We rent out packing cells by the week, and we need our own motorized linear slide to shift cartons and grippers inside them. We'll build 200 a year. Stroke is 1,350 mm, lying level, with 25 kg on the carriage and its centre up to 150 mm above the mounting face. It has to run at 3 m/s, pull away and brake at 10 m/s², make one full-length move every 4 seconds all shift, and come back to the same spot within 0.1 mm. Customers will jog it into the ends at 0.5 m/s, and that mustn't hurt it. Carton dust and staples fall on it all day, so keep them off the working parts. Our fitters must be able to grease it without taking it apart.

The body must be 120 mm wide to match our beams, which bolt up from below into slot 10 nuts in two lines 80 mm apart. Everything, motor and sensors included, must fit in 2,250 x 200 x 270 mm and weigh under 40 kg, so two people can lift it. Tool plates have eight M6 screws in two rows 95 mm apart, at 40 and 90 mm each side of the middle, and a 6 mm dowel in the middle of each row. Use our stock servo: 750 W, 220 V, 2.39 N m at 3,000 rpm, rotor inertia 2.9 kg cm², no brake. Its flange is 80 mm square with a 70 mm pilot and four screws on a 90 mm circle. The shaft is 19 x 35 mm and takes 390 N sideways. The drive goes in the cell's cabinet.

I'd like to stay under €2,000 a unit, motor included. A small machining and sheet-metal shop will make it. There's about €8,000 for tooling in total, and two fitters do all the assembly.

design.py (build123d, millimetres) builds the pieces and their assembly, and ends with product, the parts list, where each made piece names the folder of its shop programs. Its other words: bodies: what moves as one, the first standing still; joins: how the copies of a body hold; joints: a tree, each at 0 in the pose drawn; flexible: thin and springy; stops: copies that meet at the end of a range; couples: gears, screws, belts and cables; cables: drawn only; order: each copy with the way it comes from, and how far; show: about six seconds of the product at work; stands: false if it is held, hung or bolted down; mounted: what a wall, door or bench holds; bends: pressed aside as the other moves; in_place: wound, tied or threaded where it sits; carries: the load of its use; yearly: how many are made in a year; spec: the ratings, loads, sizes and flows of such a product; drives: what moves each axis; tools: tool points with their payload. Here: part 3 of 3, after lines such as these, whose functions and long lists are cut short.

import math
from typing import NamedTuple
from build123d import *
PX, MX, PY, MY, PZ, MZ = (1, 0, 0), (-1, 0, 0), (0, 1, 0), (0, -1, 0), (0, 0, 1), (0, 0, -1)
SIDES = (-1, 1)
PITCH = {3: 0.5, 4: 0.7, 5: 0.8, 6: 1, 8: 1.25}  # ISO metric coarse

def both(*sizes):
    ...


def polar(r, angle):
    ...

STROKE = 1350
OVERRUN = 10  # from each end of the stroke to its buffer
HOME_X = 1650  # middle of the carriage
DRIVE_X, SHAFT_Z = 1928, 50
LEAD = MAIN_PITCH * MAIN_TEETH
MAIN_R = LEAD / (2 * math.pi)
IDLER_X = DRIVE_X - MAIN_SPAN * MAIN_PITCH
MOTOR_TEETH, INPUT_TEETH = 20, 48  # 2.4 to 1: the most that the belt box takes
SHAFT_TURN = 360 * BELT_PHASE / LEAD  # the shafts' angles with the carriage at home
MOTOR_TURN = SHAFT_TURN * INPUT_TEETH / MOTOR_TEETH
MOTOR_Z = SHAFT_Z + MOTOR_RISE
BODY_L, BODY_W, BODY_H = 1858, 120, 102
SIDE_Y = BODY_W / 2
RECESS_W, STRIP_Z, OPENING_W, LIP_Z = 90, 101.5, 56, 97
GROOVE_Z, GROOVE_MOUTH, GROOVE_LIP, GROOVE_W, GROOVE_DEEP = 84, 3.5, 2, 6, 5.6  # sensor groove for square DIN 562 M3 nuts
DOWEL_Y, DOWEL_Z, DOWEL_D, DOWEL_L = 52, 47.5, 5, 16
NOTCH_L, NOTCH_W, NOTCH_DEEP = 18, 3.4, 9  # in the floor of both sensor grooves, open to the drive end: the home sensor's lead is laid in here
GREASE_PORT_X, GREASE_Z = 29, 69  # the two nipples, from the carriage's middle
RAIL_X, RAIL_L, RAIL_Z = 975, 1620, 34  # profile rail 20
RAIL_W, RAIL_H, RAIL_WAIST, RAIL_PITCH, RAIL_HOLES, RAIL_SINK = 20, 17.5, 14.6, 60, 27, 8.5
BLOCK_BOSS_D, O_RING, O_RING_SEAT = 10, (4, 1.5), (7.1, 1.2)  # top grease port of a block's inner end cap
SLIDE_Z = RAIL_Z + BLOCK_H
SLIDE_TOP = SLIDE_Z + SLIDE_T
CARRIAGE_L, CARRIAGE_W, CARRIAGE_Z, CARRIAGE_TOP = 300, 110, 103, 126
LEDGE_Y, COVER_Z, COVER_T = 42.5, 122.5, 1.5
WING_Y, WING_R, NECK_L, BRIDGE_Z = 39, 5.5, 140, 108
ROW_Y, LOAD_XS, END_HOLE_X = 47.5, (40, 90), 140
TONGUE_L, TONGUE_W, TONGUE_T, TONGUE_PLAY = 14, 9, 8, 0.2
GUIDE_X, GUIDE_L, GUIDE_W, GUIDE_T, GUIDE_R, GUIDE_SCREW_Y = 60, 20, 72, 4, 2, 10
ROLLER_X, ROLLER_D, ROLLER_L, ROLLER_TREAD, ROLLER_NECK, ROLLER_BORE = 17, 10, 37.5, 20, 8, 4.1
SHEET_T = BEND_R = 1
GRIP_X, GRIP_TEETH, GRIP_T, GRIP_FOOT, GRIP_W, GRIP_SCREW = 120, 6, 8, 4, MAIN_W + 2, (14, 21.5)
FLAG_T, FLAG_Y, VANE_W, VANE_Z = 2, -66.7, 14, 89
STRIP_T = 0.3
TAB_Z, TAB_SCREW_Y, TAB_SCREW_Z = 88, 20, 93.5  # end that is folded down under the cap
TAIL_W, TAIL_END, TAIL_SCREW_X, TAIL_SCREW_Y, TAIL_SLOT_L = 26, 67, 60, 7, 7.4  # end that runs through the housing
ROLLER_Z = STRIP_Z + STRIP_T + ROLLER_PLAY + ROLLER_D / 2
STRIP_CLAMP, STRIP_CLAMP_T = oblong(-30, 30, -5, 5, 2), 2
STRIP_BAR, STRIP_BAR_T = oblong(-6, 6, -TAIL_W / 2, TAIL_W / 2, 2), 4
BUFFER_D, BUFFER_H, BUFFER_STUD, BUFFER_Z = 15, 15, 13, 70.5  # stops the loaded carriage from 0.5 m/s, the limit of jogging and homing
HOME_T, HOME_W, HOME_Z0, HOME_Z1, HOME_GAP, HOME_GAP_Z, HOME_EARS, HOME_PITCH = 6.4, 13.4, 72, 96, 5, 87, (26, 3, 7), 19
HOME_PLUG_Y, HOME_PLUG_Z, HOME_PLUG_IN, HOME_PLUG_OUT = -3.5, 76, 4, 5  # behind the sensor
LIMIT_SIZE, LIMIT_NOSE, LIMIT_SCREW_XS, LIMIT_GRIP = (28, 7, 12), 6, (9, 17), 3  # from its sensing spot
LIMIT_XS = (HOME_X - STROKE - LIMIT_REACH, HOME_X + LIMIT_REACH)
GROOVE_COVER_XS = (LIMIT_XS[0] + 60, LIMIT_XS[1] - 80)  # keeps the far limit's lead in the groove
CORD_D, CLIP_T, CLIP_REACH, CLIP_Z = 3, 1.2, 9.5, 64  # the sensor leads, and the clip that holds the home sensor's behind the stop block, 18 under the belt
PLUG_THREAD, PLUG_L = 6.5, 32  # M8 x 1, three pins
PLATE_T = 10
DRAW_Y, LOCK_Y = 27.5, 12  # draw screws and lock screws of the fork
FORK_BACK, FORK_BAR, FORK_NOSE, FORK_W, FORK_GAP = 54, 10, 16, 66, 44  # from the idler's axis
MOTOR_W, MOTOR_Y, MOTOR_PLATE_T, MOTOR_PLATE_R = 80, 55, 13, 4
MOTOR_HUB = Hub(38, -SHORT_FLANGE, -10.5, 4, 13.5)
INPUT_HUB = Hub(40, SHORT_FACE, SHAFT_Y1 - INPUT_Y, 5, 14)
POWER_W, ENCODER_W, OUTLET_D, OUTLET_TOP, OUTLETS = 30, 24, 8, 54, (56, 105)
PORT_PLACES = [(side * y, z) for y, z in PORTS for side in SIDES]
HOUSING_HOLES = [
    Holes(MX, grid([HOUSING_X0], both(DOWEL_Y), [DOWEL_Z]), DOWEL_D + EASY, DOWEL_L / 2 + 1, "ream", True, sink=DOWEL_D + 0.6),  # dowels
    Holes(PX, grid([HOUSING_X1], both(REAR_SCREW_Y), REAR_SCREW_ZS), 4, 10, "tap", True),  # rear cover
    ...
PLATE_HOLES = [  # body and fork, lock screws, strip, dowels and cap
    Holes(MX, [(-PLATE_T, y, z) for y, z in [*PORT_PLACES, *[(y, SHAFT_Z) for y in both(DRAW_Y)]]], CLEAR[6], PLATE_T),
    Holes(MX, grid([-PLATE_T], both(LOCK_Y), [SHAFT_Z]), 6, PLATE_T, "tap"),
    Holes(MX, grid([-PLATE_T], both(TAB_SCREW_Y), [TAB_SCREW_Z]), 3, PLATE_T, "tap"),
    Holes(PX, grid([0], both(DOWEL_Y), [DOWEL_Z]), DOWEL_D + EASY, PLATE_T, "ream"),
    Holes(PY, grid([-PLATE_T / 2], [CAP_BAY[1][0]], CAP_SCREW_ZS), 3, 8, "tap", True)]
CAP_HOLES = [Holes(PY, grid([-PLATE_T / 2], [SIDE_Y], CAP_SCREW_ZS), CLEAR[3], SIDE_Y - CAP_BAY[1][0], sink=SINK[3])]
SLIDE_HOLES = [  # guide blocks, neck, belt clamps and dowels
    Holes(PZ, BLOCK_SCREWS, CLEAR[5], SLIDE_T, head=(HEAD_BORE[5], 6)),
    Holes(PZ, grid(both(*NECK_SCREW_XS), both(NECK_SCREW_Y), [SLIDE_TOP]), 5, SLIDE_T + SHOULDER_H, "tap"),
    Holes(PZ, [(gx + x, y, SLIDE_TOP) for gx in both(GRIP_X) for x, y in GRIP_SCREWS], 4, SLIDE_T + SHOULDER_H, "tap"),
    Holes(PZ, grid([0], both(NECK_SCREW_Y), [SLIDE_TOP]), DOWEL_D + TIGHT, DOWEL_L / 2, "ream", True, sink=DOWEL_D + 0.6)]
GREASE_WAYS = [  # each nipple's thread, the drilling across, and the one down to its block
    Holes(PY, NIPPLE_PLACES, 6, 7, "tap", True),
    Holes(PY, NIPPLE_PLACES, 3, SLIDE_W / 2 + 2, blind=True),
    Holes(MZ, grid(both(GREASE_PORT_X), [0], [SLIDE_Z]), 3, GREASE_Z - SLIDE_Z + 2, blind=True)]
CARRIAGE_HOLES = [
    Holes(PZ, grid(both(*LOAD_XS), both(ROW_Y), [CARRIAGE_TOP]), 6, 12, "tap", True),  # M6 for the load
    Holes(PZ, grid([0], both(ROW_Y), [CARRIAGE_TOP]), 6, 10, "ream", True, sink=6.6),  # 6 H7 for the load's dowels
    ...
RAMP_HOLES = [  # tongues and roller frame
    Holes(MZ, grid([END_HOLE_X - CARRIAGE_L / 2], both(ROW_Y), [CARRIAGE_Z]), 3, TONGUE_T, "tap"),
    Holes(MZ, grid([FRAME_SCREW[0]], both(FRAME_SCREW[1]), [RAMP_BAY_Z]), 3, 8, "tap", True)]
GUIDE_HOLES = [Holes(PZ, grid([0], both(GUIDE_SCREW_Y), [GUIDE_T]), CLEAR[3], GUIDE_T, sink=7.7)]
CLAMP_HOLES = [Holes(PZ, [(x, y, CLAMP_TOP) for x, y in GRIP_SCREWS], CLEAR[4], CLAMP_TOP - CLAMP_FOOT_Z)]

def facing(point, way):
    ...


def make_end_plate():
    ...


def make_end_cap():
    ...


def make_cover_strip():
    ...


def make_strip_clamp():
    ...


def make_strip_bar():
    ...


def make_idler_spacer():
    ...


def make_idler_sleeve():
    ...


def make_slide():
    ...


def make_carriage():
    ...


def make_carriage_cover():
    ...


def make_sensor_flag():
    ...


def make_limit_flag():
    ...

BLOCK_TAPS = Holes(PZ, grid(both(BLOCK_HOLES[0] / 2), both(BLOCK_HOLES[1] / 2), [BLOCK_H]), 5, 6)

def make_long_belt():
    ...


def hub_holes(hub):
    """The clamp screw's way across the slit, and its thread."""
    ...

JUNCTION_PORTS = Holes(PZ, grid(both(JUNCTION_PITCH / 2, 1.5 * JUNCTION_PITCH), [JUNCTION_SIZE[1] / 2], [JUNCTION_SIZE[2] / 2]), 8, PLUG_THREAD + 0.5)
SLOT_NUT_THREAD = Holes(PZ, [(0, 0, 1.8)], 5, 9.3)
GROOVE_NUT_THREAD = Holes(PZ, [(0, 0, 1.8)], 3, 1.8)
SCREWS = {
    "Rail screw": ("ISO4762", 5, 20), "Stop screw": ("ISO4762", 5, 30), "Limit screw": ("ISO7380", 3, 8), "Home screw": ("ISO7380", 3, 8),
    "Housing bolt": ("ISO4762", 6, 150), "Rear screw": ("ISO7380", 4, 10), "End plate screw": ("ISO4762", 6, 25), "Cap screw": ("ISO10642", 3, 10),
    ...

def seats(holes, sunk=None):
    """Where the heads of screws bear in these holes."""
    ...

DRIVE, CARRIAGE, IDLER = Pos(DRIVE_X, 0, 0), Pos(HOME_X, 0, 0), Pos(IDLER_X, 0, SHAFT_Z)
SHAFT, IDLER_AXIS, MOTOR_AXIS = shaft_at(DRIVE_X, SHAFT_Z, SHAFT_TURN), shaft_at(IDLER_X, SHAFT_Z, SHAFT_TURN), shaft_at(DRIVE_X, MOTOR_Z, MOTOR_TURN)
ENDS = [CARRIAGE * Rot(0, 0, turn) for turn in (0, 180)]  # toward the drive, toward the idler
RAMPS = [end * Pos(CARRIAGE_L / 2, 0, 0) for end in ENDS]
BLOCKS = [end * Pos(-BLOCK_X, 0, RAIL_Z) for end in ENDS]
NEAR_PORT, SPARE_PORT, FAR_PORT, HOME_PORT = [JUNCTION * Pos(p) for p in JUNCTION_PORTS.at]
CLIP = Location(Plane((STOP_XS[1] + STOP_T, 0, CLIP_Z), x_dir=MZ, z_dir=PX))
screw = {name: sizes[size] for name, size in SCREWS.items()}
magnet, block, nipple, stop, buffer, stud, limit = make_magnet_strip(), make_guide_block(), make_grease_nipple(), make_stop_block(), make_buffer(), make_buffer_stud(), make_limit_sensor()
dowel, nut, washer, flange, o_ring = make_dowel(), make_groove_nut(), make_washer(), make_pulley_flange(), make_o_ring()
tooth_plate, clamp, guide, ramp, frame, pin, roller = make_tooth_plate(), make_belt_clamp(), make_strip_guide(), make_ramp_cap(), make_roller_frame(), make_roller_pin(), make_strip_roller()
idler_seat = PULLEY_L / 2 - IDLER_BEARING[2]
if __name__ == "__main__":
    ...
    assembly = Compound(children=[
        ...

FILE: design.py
        IDLER_AXIS * Pos(0, 0, -FORK_W / 2) * make_idler_spacer(),  # Idler spacer-1
        IDLER_AXIS * Pos(0, 0, -idler_seat) * make_idler_sleeve(),  # Idler sleeve-1
        Pos(0, 0, 0) * make_end_plate(),  # End plate-1
        *[seat * screw["End plate screw"] for seat in seats(PLATE_HOLES[0])[:len(PORT_PLACES)]],  # End plate screw
        *[seat * screw["Draw screw"] for seat in seats(PLATE_HOLES[0])[len(PORT_PLACES):]],  # Draw screw
        *[facing((IDLER_X - FORK_BACK - SCREWS["Fork lock screw"][2], y, SHAFT_Z), MX) * screw["Fork lock screw"] for y in both(LOCK_Y)],  # Fork lock screw
        Pos(0, 0, 0) * make_end_cap(),  # End cap-1
        *[seat * screw["Cap screw"] for seat in seats(CAP_HOLES[0])],  # Cap screw
        Pos(IDLER_X, 0, SHAFT_Z) * Rot(90, 0, 0) * make_long_belt(),  # Long belt-1

        Pos(0, 0, 0) * make_cover_strip(),  # Cover strip-1
        Pos(-PLATE_T - STRIP_T, 0, TAB_SCREW_Z) * make_strip_clamp(),  # Strip clamp-1
        *[seat * screw["Tab screw"] for seat in seats(PLATE_HOLES[2], -STRIP_T - STRIP_CLAMP_T)],  # Tab screw
        DRIVE * Pos(TAIL_SCREW_X, 0, STRIP_Z - STRIP_BAR_T) * make_strip_bar(),  # Strip bar-1
        *[DRIVE * seat * screw["Tail screw"] for seat in seats(HOUSING_HOLES[4])],  # Tail screw

        *[place * block for place in BLOCKS],  # Guide block
        *[CARRIAGE * Pos(x, 0, SLIDE_Z - O_RING_SEAT[1] + O_RING[1] / 2) * o_ring for x in both(GREASE_PORT_X)],  # Port seal
        *[CARRIAGE * seat * nipple for seat in seats(GREASE_WAYS[0])],  # Grease nipple
        CARRIAGE * make_slide(),  # Slide-1
        *[CARRIAGE * seat * screw["Block screw"] for seat in seats(SLIDE_HOLES[0])],  # Block screw
        *[CARRIAGE * Pos(p) * Pos(0, 0, -DOWEL_L / 2) * dowel for p in SLIDE_HOLES[3].at],  # Slide dowel
        *[end * Pos(GRIP_X, 0, SLIDE_TOP) * tooth_plate for end in ENDS],  # Tooth plate
        *[end * Pos(GRIP_X, 0, 0) * clamp for end in ENDS],  # Belt clamp
        *[end * Pos(GRIP_X, 0, 0) * seat * screw["Clamp screw"] for end in ENDS for seat in seats(CLAMP_HOLES[0])],  # Clamp screw
        CARRIAGE * make_carriage(),  # Carriage-1
        *[CARRIAGE * seat * screw["Neck screw"] for seat in seats(CARRIAGE_HOLES[3])],  # Neck screw
        *[end * Pos(GUIDE_X, 0, BRIDGE_Z) * guide for end in ENDS],  # Strip guide
        *[end * Pos(GUIDE_X, 0, BRIDGE_Z) * seat * screw["Guide screw"] for end in ENDS for seat in seats(GUIDE_HOLES[0])],  # Guide screw
        CARRIAGE * Pos(0, 0, COVER_Z) * make_carriage_cover(),  # Carriage cover-1
        *[place * ramp for place in RAMPS],  # Ramp cap
        *[end * Pos(END_HOLE_X, y, CARRIAGE_TOP - CARRIAGE_HOLES[2].head[1]) * screw["Ramp screw"] for end in ENDS for y in both(ROW_Y)],  # Ramp screw
        *[place * frame for place in RAMPS],  # Roller frame
        *[place * seat * screw["Frame screw"] for place in RAMPS for seat in seats(RAMP_HOLES[1], -SHEET_T)],  # Frame screw
        *[place * facing((ROLLER_X, 0, ROLLER_Z), PY) * pin for place in RAMPS],  # Roller pin
        *[place * facing((ROLLER_X, side * (ROLLER_L + 0.15), ROLLER_Z), (0, -side, 0)) * roller for place in RAMPS for side in SIDES],  # Strip roller

        CARRIAGE * make_sensor_flag(),  # Sensor flag-1
        ENDS[1] * make_limit_flag(),  # Limit flag-1
        *[CARRIAGE * seat * screw["Flag screw"] for holes in CARRIAGE_HOLES[6:] for seat in seats(holes, -FLAG_T)],  # Flag screw
    ])


# ---------------------------------------------------------------- product
def copies(name, last, first=1):
    return [f"{name}-{k}" for k in range(first, last + 1)]


def made(name, material, finish, **more):
    return {name: {"folder": name.lower().replace(" ", "_"), "material": material, "finish": finish, **more}}


def threads(*patterns):
    return [{"male": False, "d": h.d, "pitch": PITCH[h.d], "from": list(p), "to": list(Vector(p) - Vector(h.face) * h.depth)} for h in patterns for p in h.at]


def put(way, travel, *names):
    return {"put": [n for name in names for n in ([name] if isinstance(name, str) else name)], "from": list(way), "travel": travel}


def leaning(angle):
    """Up, turned about +y."""
    up, along = polar(1, angle)
    return along, 0, up


def lead(*points, d=CORD_D, finish="black rubber"):
    """A lead along its points (x, y, z, direction)."""
    return {"d": d, "finish": finish, "through": [["frame", list(p[:3]), list(p[3])] for p in points]}


def into(port):
    """The last stretch of a lead: down into its plug on the junction box."""
    x, y, z = port.position
    return [(x, y, z + PLUG_L - PLUG_THREAD + rise, MZ) for rise in (3, 0)]


def limit_end(x):
    return x + LIMIT_SIZE[0] - LIMIT_NOSE, SIDE_Y + LIMIT_SIZE[1] / 2, GROOVE_Z, PX


IN_GROOVE = SIDE_Y - GROOVE_DEEP + CORD_D / 2 + 0.1
TURN_X, TURN_R = BODY_L - NOTCH_L + 1, 12  # where the home sensor's lead turns out of its groove
FAR_LEAD = lead(limit_end(LIMIT_XS[0]), *[(x, IN_GROOVE, GROOVE_Z, PX) for x in GROOVE_COVER_XS], (LIMIT_XS[1] - 45, SIDE_Y + 2, GROOVE_Z, PX),
                (LIMIT_XS[1] - 10, SIDE_Y + 2, GROOVE_Z - 11, PX), (FAR_PORT.position.X - 14, FAR_PORT.position.Y, GROOVE_Z - 11, PX), *into(FAR_PORT))
NEAR_LEAD = lead(limit_end(LIMIT_XS[1]), (NEAR_PORT.position.X - 20, NEAR_PORT.position.Y, GROOVE_Z - 4, PX), *into(NEAR_PORT))
HOME_LEAD = lead((HOME_X + HOME_T / 2 + HOME_PLUG_OUT, HOME_PLUG_Y - SIDE_Y, HOME_PLUG_Z, PX), (HOME_X + 38, -SIDE_Y - 1.8, GROOVE_Z, PX),
                 (HOME_X + 65, -IN_GROOVE, GROOVE_Z, PX), (TURN_X, -IN_GROOVE, GROOVE_Z, PX), (TURN_X + TURN_R, TURN_R - IN_GROOVE, GROOVE_Z, PY),
                 *[(CLIP.position.X + CLIP_T + CORD_D / 2, y, CLIP_Z, PY) for y in both(6)],
                 *[(TURN_X + TURN_R, y, GROOVE_Z, PY) for y in (IN_GROOVE - TURN_R, SIDE_Y + 1)],
                 (TURN_X - 6, HOME_PORT.position.Y, GROOVE_Z - 5, MX), *into(HOME_PORT))

ALU, SILVER = "aluminium 6061-T6", "aluminium"
SERVO = "AC servo motor 750 W, 220 V, 80 mm frame, 2.39 N m, 3000 rpm, high inertia 2.9 kg cm2, plain shaft, with 23-bit encoder"
GUIDE = f"profile rail and two carriages 20, long, {RAIL_L} long, 21.2 kN, greased from the top"
BUMPER = "polyurethane buffer 15 x 15, 90 Shore A, with stud M4 x 13"
THRUST = INPUT_TEETH / MOTOR_TEETH / (MAIN_R / 1000) * 0.95  # N at the carriage for each N m of the motor, after the losses of both belts
TORQUE_LIMIT = 6  # N m, set in the servo drive: the short belt then pulls 380 N, within the 390 that the motor's shaft bears
RATED, PEAK = round(2.39 * THRUST), round(TORQUE_LIMIT * THRUST)
ROLLER_AXES = [[HOME_X + end * (CARRIAGE_L / 2 + ROLLER_X), 0, ROLLER_Z] for end in (1, 1, -1, -1)]

product = {
    "name": "Belt-driven linear axis 120, stroke 1350",
    "yearly": 200,
    "pieces": {
        **made("Body", "aluminium 6063-T6", SILVER),
        **{k: v for name in ("Drive housing", "End plate", "End cap", "Tension fork", "Stop block", "Box plate", "Box cover", "Motor plate", "Slide", "Carriage",
                             "Tooth plate", "Belt clamp", "Drive pulley", "Idler pulley", "Pilot ring") for k, v in made(name, ALU, SILVER).items()},
        **made("Rear cover", "aluminium 5052-H32", SILVER),
        **made("Carriage cover", "aluminium 5052-H32", SILVER),
        **made("Pulley flange", "aluminium 5052-H32", SILVER),
        **made("Cover strip", "stainless spring steel 301", "stainless steel", flexible=True),
        **{k: v for name in ("Strip clamp", "Strip bar", "Roller frame", "Roller pin", "Sensor flag", "Limit flag") for k, v in made(name, "stainless steel 304", "stainless steel").items()},
        **{k: v for name in ("Drive shaft", "Idler axle") for k, v in made(name, "steel C45", "blackened steel").items()},
        **{k: v for name in ("Shaft spacer", "Shaft washer", "Idler spacer", "Idler sleeve") for k, v in made(name, "free-cutting steel 11SMnPb30", "blackened steel").items()},
        **{k: v for name in ("Ramp cap", "Strip guide", "Strip roller") for k, v in made(name, "acetal (POM)", "#c8cbd0 plastic").items()},
        "Servo case": {"bought": SERVO, "material": "aluminium", "finish": "light grey paint", "grams": 1900},
        "Servo rotor": {"bought": SERVO, "material": "steel", "finish": "bright steel", "grams": 1050},
        "Rail": {"bought": GUIDE, "material": "bearing steel", "finish": "ground steel", "grams": 3580},
        "Guide block": {"bought": GUIDE, "material": "bearing steel", "finish": "ground steel", "grams": 390, "threads": threads(BLOCK_TAPS)},
        "Port seal": {"bought": "ORING 4x1.5", "material": "rubber NBR"},
        "Grease nipple": {"bought": "grease nipple M6, DIN 71412 A, straight", "material": "zinc steel", "finish": "zinc steel", "grams": 3.1,
                          "threads": [{"male": True, "d": 6, "pitch": 1, "from": [0, 0, -5.5], "to": [0, 0, 0]}]},
        "Grease plug": {"bought": "hole plug 16 mm, flat head 20, panel 0.8 to 3.2", "material": "pa66", "finish": "light grey plastic", "grams": 0.95, "flexible": True},
        "Long belt": {"bought": "timing belt HTD 8M, 30 wide, open, 3764 long, polyurethane with steel cords", "material": "rubber", "finish": "black rubber", "grams": 740, "flexible": True},
        "Short belt": {"bought": "timing belt HTD 5M, high-torque grade, 20 wide, endless, 440 long, 88 teeth", "material": "rubber", "finish": "black rubber", "grams": 31, "flexible": True},
        "Motor pulley": {"bought": "timing pulley HTD 5M, 20 teeth, 20 mm belt, bore 19, slit clamp hub", "material": "steel C45", "finish": "blackened steel", "grams": 125,
                         "threads": threads(hub_holes(MOTOR_HUB)[1])},
        "Input pulley": {"bought": "timing pulley HTD 5M, 48 teeth, 20 mm belt, bore 15, keyway, slit clamp hub, without flanges", "material": "aluminium 6061", "finish": SILVER, "grams": 265,
                         "threads": threads(hub_holes(INPUT_HUB)[1])},
        "Drive bearing inner": {"bought": "BEARING 6204"}, "Drive bearing outer": {"bought": "BEARING 6204"},
        "Idler bearing inner": {"bought": "BEARING 6002"}, "Idler bearing outer": {"bought": "BEARING 6002"},
        "Main key": {"bought": "parallel key DIN6885 A 6 x 6 x 32, steel C45", "material": "steel C45", "finish": "bright steel", "grams": 8.7},
        "Input key": {"bought": "parallel key DIN6885 A 5 x 5 x 20, steel C45", "material": "steel C45", "finish": "bright steel", "grams": 3.7},
        **{name: {"bought": size, "material": "spring steel", "finish": "blackened spring steel", "grams": grams} for name, size, grams in (
            ("Shaft circlip", "shaft circlip DIN 471 20 x 1.2, groove 19 x 1.3", 1.3),
            ("Housing circlip", "bore circlip DIN 472 47 x 1.75, groove 49.5 x 1.85", 6.5), ("Idler circlip", "bore circlip DIN 472 32 x 1.2, groove 33.7 x 1.3", 2.3))},
        "Magnet strip": {"bought": "flexible magnet strip 4 x 1.5, bonded ferrite", "material": "ferrite", "finish": "dark brown plastic", "grams": 41},
        "Buffer": {"bought": BUMPER, "material": "polyurethane", "finish": "black rubber", "grams": 2.4},
        "Buffer stud": {"bought": BUMPER, "material": "zinc steel", "finish": "zinc steel", "grams": 2.6,
                        "threads": [{"male": True, "d": 4, "pitch": 0.7, "from": [0, 0, 0], "to": [0, 0, -BUFFER_STUD]}]},
        "Home sensor": {"bought": "slotted photoelectric sensor 5 mm, T-shaped, 24 V 15 mA, with a 3-pin socket", "material": "PBT", "finish": "dark grey plastic", "grams": 5},
        "Home plug": {"bought": "keyed 3-pin plug for a slotted sensor, with lead", "material": "pa66", "finish": "dark grey plastic", "grams": 0.3},
        "Limit sensor": {"bought": "flat inductive proximity sensor 28 x 12 x 7, 4 mm, 24 V 10 mA, normally closed, with lead", "material": "PBT", "finish": "dark grey plastic", "grams": 5},
        "Junction box": {"bought": "sensor junction box, 4 sockets M8 with 3 pins, connector M12 A with 8 pins, 30 V, 2 A", "material": "PBT", "finish": "black plastic", "grams": 80,
                         "threads": [{**thread, "pitch": 1} for thread in threads(JUNCTION_PORTS)]},
        **{name: {"bought": what, "material": "pa66", "finish": "black plastic", "grams": grams, "threads": [{"male": True, "d": 8, "pitch": 1, "from": [0, 0, 0], "to": [0, 0, -length]}]}
           for name, what, grams, length in (("Sensor plug", "circular cable plug M8 A, 3 pins, straight, moulded on, 60 V, 3 A", 4, PLUG_THREAD), ("Port cap", "screw cap for an M8 socket", 0.6, 5))},
        "Slot nut": {"bought": "T-slot nut for profile, slot 10, M5, steel", "material": "mild steel", "finish": "zinc steel", "grams": 20, "threads": threads(SLOT_NUT_THREAD)},
        "Groove nut": {"bought": "square nut M3, DIN 562, 5.5 x 1.8", "material": "zinc steel", "finish": "zinc steel", "grams": 0.35, "threads": threads(GROOVE_NUT_THREAD)},
        "Groove cover": {"bought": "rubber cover profile for a 3.5 mm groove", "material": "rubber EPDM", "finish": "grey rubber", "grams": 12},
        "Cable clip": {"bought": "nylon P-clip 3 mm, 10 wide, M4, black", "material": "pa6", "finish": "black plastic", "grams": 0.5, "flexible": True},
        **{name: {"bought": f"ISO2338 {DOWEL_D}x{DOWEL_L}"} for name in ("Body dowel", "Slide dowel", "Stop dowel")},
        "Motor lock washer": {"bought": "ISO7089 M5"}, "Earth washer": {"bought": "ISO7089 M5"},
        "Earth spring washer": {"bought": "spring lock washer M5, DIN 127 B, 5.1 x 9.2 x 1.2", "material": "zinc steel", "finish": "zinc steel", "grams": 0.36},
        **{name: {"bought": f"{standard} M{d}x{length}", "finish": "zinc steel"} for name, (standard, d, length) in SCREWS.items()},
    },
    "bodies": {
        "frame": [],
        "carriage": ["Slide-1", "Carriage-1", "Carriage cover-1", "Sensor flag-1", "Limit flag-1", *[copy for name, count in (
            ("Guide block", 2), ("Port seal", 2), ("Grease nipple", 2), ("Block screw", 8), ("Slide dowel", 2), ("Tooth plate", 2), ("Belt clamp", 2), ("Clamp screw", 8), ("Neck screw", 8),
            ("Strip guide", 2), ("Guide screw", 4), ("Ramp cap", 2), ("Ramp screw", 4), ("Roller frame", 2), ("Frame screw", 4), ("Roller pin", 2), ("Flag screw", 4)) for copy in copies(name, count)]],
        "drive shaft": ["Drive shaft-1", "Drive pulley-1", "Main key-1", "Shaft spacer-1", "Shaft washer-1", "Shaft screw-1", "Shaft circlip-1", "Input pulley-1", "Input key-1", "Hub screw-1",
                        *copies("Drive bearing inner", 2), *copies("Pulley flange", 2), *copies("Flange screw", 8)],
        "idler": ["Idler pulley-1", *copies("Idler bearing outer", 2), *copies("Idler circlip", 2), *copies("Pulley flange", 4, 3), *copies("Flange screw", 16, 9)],
        "rotor": ["Servo rotor-1", "Motor pulley-1", "Pulley screw-1"],
        **{f"roller {k}": [f"Strip roller-{k}"] for k in range(1, 5)},
    },
    "joins": [
        *[[copy, "Body-1", "glue"] for copy in copies("Magnet strip", 2)],
        *[[copy, "Body-1", "press"] for copy in (*copies("Body dowel", 4), *copies("Stop dowel", 4))],
        *[[copy, "Slide-1", "press"] for copy in copies("Slide dowel", 2)],
        *[[copy, "Drive shaft-1", "press"] for copy in copies("Drive bearing inner", 2)],
        *[[copy, "Idler pulley-1", "press"] for copy in copies("Idler bearing outer", 2)],
        ["Shaft circlip-1", "Drive shaft-1", "snap"],
        *[[copy, "Idler pulley-1", "snap"] for copy in copies("Idler circlip", 2)],
        ["Housing circlip-1", "Drive housing-1", "snap"],
        ["Grease plug-1", "Body-1", "snap"],
        ["Groove cover-1", "Body-1", "snap"],
        ["Home plug-1", "Home sensor-1", "press"],
        ["Motor pulley-1", "Servo rotor-1", "clamp"],
        ["Input pulley-1", "Drive shaft-1", "clamp"],
    ],
    "joints": [
        {"name": "travel", "type": "slide", "on": "frame", "moves": "carriage", "at": [HOME_X, 0, SLIDE_Z], "axis": MX, "range": [-OVERRUN, STROKE + OVERRUN]},  # from buffer to buffer
        {"name": "drive shaft", "type": "hinge", "on": "frame", "moves": "drive shaft", "at": [DRIVE_X, 0, SHAFT_Z], "axis": MY},
        {"name": "idler", "type": "hinge", "on": "frame", "moves": "idler", "at": [IDLER_X, 0, SHAFT_Z], "axis": MY},
        {"name": "rotor", "type": "hinge", "on": "frame", "moves": "rotor", "at": [DRIVE_X, 0, MOTOR_Z], "axis": MY},
        *[{"name": f"roller {k}", "type": "hinge", "on": "carriage", "moves": f"roller {k}", "at": at, "axis": MY} for k, at in enumerate(ROLLER_AXES, 1)],
    ],
    "stops": [{"joint": "travel", "at": -OVERRUN, "between": ["Slide-1", "Buffer-2"]}, {"joint": "travel", "at": STROKE + OVERRUN, "between": ["Slide-1", "Buffer-1"]}],
    "couples": [
        {"follows": "drive shaft", "drive": "travel", "ratio": 360 / LEAD, "between": ["Drive pulley-1", "Tooth plate-1"], "belt": "Long belt-1"},
        {"follows": "idler", "drive": "drive shaft", "ratio": 1, "between": ["Idler pulley-1", "Drive pulley-1"], "belt": "Long belt-1"},
        {"follows": "rotor", "drive": "drive shaft", "ratio": INPUT_TEETH / MOTOR_TEETH, "between": ["Motor pulley-1", "Input pulley-1"], "belt": "Short belt-1"},
    ],
    "bends": [["Cover strip-1", copy] for copy in (*copies("Strip guide", 2), *copies("Strip roller", 4))],
    # With its payload, lying level, the carriage gains 4 m/s2 at rated torque and 12 at peak; the load's inertia is 22 times the rotor's. At 3000 mm/s the motor turns 1930 rpm.
    "drives": [{"joint": "travel", "by": ["Servo case-1", "Servo rotor-1"], "rated": RATED, "peak": PEAK, "speed": 3000, "brake": False}],
    "tools": [{"on": "Carriage-1", "at": [HOME_X, 0, CARRIAGE_TOP], "payload_kg": 25}],
    # Supplies. The servo drive, the safety relay and the stop button stand in the machine's cabinet and are left out.
    #   220 V, 4.5 A rated, 12 A peak, and earth: from the servo drive, which guards against overload, by the motor's power lead.
    #   The stop button makes a category 1 stop: the drive brakes at peak torque (375 mm from 3 m/s), and after 0.3 s the relay opens its safe-torque-off inputs.
    #   On a power failure or a fault the drive's dynamic brake shorts the windings. The motor has no holding brake.
    #   The drive's software limits brake in time for the ends of the stroke; until it is homed, it keeps to the buffers' 0.5 m/s.
    #   Its overspeed trip is set at 2120 motor rpm, 3.3 m/s at the carriage.
    #   Earth of the frame: the machine's earth lead goes under the earth screw on the drive housing.
    #   5 V, 0.1 A: from the servo drive by the motor's encoder lead.
    #   24 V, 35 mA: from the controller's fused output to the junction box's M12 connector, and on by one plugged three-core lead (24 V, 0 V, signal) each to
    #   the far limit (socket 1), the near limit (2) and the home sensor (4). The limits open the drive's travel inputs.
    "cables": [
        *[lead(*[(DRIVE_X + x, MOTOR_Y - back, MOTOR_Z, PX) for x in (MOTOR_W / 2 + 3, OUTLET_TOP)], d=OUTLET_D, finish="light grey plastic") for back in OUTLETS],
        FAR_LEAD, NEAR_LEAD, HOME_LEAD,
    ],
    "order": [
        {"put": ["Body-1"]},
        put(PZ, 10, copies("Magnet strip", 2)),
        put(MX, 20, copies("Body dowel", 2)), put(PX, 20, copies("Body dowel", 4, 3)),
        put(PX, 230, copies("Groove nut", 2)), put(MX, 300, copies("Groove nut", 4, 3)), put(PX, 190, copies("Groove nut", 6, 5)), put(PX, 140, copies("Slot nut", 2)),
        put(PZ, 80, "Rail-1"), put(PZ, 90, copies("Rail screw", RAIL_HOLES)),
        put(PX, 330, copies("Guide block", 2)), put(PZ, 50, copies("Port seal", 2)),
        {"group": "slide", "steps": [{"put": ["Slide-1"]}, put(PY, 10, copies("Grease nipple", 2)), put(PZ, 20, copies("Slide dowel", 2))]},
        {"put": ["@slide"], "path": [[0, 0, 1], [380, 0, 0]]},
        put(PZ, 50, copies("Block screw", 8)),  # tightened on the rail, with the slide's shoulder pushed against both blocks
        put(PZ, 80, copies("Stop dowel", 4)),
        *[step for k, way in ((1, PX), (2, MX)) for step in (
            {"group": f"stop {k}", "steps": [{"put": [f"Stop block-{k}"]}, put(way, 40, f"Buffer stud-{k}", f"Buffer-{k}")]}, put(PZ, 80, f"@stop {k}"))],
        put(PZ, 90, copies("Stop screw", 8)),
        put(PX, 30, "Cable clip-1"), put(PX, 35, "Clip screw-1"),  # with the home sensor's lead, which is laid into both notches from the open end

        {"group": "drive pulley", "steps": [{"put": ["Drive pulley-1"]}, put(PY, 10, "Pulley flange-1"), put(PY, 15, copies("Flange screw", 4)),
                                            put(MY, 10, "Pulley flange-2"), put(MY, 15, copies("Flange screw", 8, 5))]},
        {"group": "shaft", "steps": [{"put": ["Drive shaft-1"]}, put(leaning(SHAFT_TURN), 10, "Main key-1")]},
        {"group": "drive", "steps": [
            {"put": ["Drive housing-1"]}, put(PY, 40, "Housing circlip-1"), put(MX, 120, "@drive pulley"), put(PY, 120, "@shaft"),
            put(PY, 90, "Drive bearing inner-1", "Drive bearing outer-1"), put(PY, 70, "Shaft circlip-1"), put(PY, 70, "Pilot ring-1"),
            put(MY, 50, "Shaft spacer-1"), put(MY, 40, "Drive bearing inner-2", "Drive bearing outer-2"), put(MY, 25, "Shaft washer-1"), put(MY, 40, "Shaft screw-1")]},
        put(PX, 30, "@drive"), put(PX, 160, copies("Housing bolt", 4)),

        {"group": "idler pulley", "steps": [
            {"put": ["Idler pulley-1"]}, *[step for k, way in ((1, PY), (2, MY)) for step in (
                put(way, 10, f"Pulley flange-{k + 2}"), put(way, 15, copies("Flange screw", 8 + 4 * k, 5 + 4 * k)))],
            put(PY, 20, "Idler circlip-1"), put(PY, 15, "Idler bearing inner-1", "Idler bearing outer-1"), put(MY, 35, "Idler sleeve-1"),
            put(MY, 20, "Idler circlip-2"), put(MY, 15, "Idler bearing inner-2", "Idler bearing outer-2")]},
        {"group": "tensioner", "steps": [{"put": ["Tension fork-1"]}, put(PX, 70, "@idler pulley"), put(PY, 75, "Idler axle-1"), put(MY, 20, "Idler spacer-1"),
                                         put(PZ, 15, copies("Axle screw", 2))]},
        put(MX, 120, "@tensioner"),
        put(PZ, 40, copies("Tooth plate", 2)),
        {"put": ["Long belt-1"], "in_place": "threaded"},  # through the channel under the rail and round both pulleys
        put(PZ, 40, copies("Belt clamp", 2)), put(PZ, 50, copies("Clamp screw", 8)),
        put(MX, 20, "End plate-1"), put(MX, 35, copies("End plate screw", 4)), put(MX, 45, copies("Draw screw", 2)), put(MX, 30, copies("Fork lock screw", 2)),

        put(PZ, 40, "Carriage-1"), put(PZ, 70, copies("Neck screw", 8)), put(PZ, 30, copies("Strip guide", 2)), put(PZ, 35, copies("Guide screw", 4)),
        {"put": ["Cover strip-1"], "in_place": "threaded"},  # its tail is pushed through the housing, and the rest is laid on from above
        put(MX, 10, "Strip clamp-1"), put(MX, 15, copies("Tab screw", 2)), put(PX, 25, "Strip bar-1"), put(PZ, 15, copies("Tail screw", 2)),
        put(PZ, 10, "Carriage cover-1"),
        *[step for k, way in ((1, PX), (2, MX)) for step in (
            {"group": f"rollers {k}", "steps": [{"put": [f"Roller frame-{k}"]}, put(MZ, 15, f"Strip roller-{2 * k - 1}"), put(MZ, 15, f"Strip roller-{2 * k}"), put(PY, 90, f"Roller pin-{k}")]},
            {"group": f"ramp {k}", "steps": [{"put": [f"Ramp cap-{k}"]}, put(MZ, 20, f"@rollers {k}"), put(MZ, 25, copies("Frame screw", 2 * k, 2 * k - 1))]},
            {"put": [f"@ramp {k}"], "path": [[way[0] * (TONGUE_L + 2), 0, 0], [0, 0, 40]]})],
        put(PZ, 30, copies("Ramp screw", 4)),
        put(MY, 25, "Home sensor-1"), put(MY, 15, copies("Home screw", 2)), put(PX, 15, "Home plug-1"), put(PZ, 45, "Sensor flag-1"), put(MY, 15, copies("Flag screw", 2)),
        put(PY, 15, copies("Limit sensor", 2)), put(PY, 15, copies("Limit screw", 4)), put(PY, 10, "Groove cover-1"), put(PY, 20, "Limit flag-1"), put(PY, 15, copies("Flag screw", 4, 3)),
        put(PY, 20, "Junction box-1"), put(PY, 45, copies("Junction screw", 2)), put(PZ, 15, copies("Sensor plug", 3), "Port cap-1"),

        put(PY, 50, "Box plate-1"), put(PY, 30, copies("Box plate screw", 4)),
        put(leaning(SHAFT_TURN), 10, "Input key-1"), put(PY, 40, "Input pulley-1"), put(leaning(SHAFT_TURN + 90), 30, "Hub screw-1"),
        {"group": "pinion", "steps": [{"put": ["Servo case-1", "Servo rotor-1"]}, put(PY, 35, "Motor pulley-1"), put(leaning(MOTOR_TURN + 90), 30, "Pulley screw-1"),
                                      put(PY, 55, "Motor plate-1"), put(MY, 30, copies("Motor screw", 4))]},
        put(MY, 50, "@pinion"), put(PY, 10, copies("Motor lock washer", 4)), put(PY, 25, copies("Motor lock screw", 4)),
        {"put": ["Short belt-1"], "in_place": "wound"},  # hung over the motor pulley and slid onto the input pulley, with the motor let down
        put(PZ, 30, "Tension screw-1"), put(MX, 10, "Gib screw-1"),
        put(PY, 35, "Box cover-1"), put(PY, 45, copies("Box cover screw", 4)),

        put(PX, 30, "Rear cover-1"), put(PX, 20, copies("Rear screw", 4)),
        put(MX, 25, "End cap-1"), put(PY, 15, copies("Cap screw", 2)), put(PY, 15, "Grease plug-1"),
        put(PY, 10, "Earth washer-1"), put(PY, 10, "Earth spring washer-1"), put(PY, 15, "Earth screw-1"),
    ],
    "show": [{"move": {"travel": STROKE}, "seconds": 2}, {"move": {"travel": STROKE / 3}, "seconds": 1.4}, {"move": {"travel": 2 * STROKE / 3}, "seconds": 1}, {"move": {"travel": 0}, "seconds": 1.6}],
    "carries": [{"on": ["Carriage-1"], "newtons": 250}],
    "stands": False,
    "mounted": ["Body-1"],
    "spec": {"size": [2020, 180, 239], "grams": 33000,
             "volts": 220, "watts": 750, "loads": [{"joint": "travel", "newtons": PEAK}]},
}
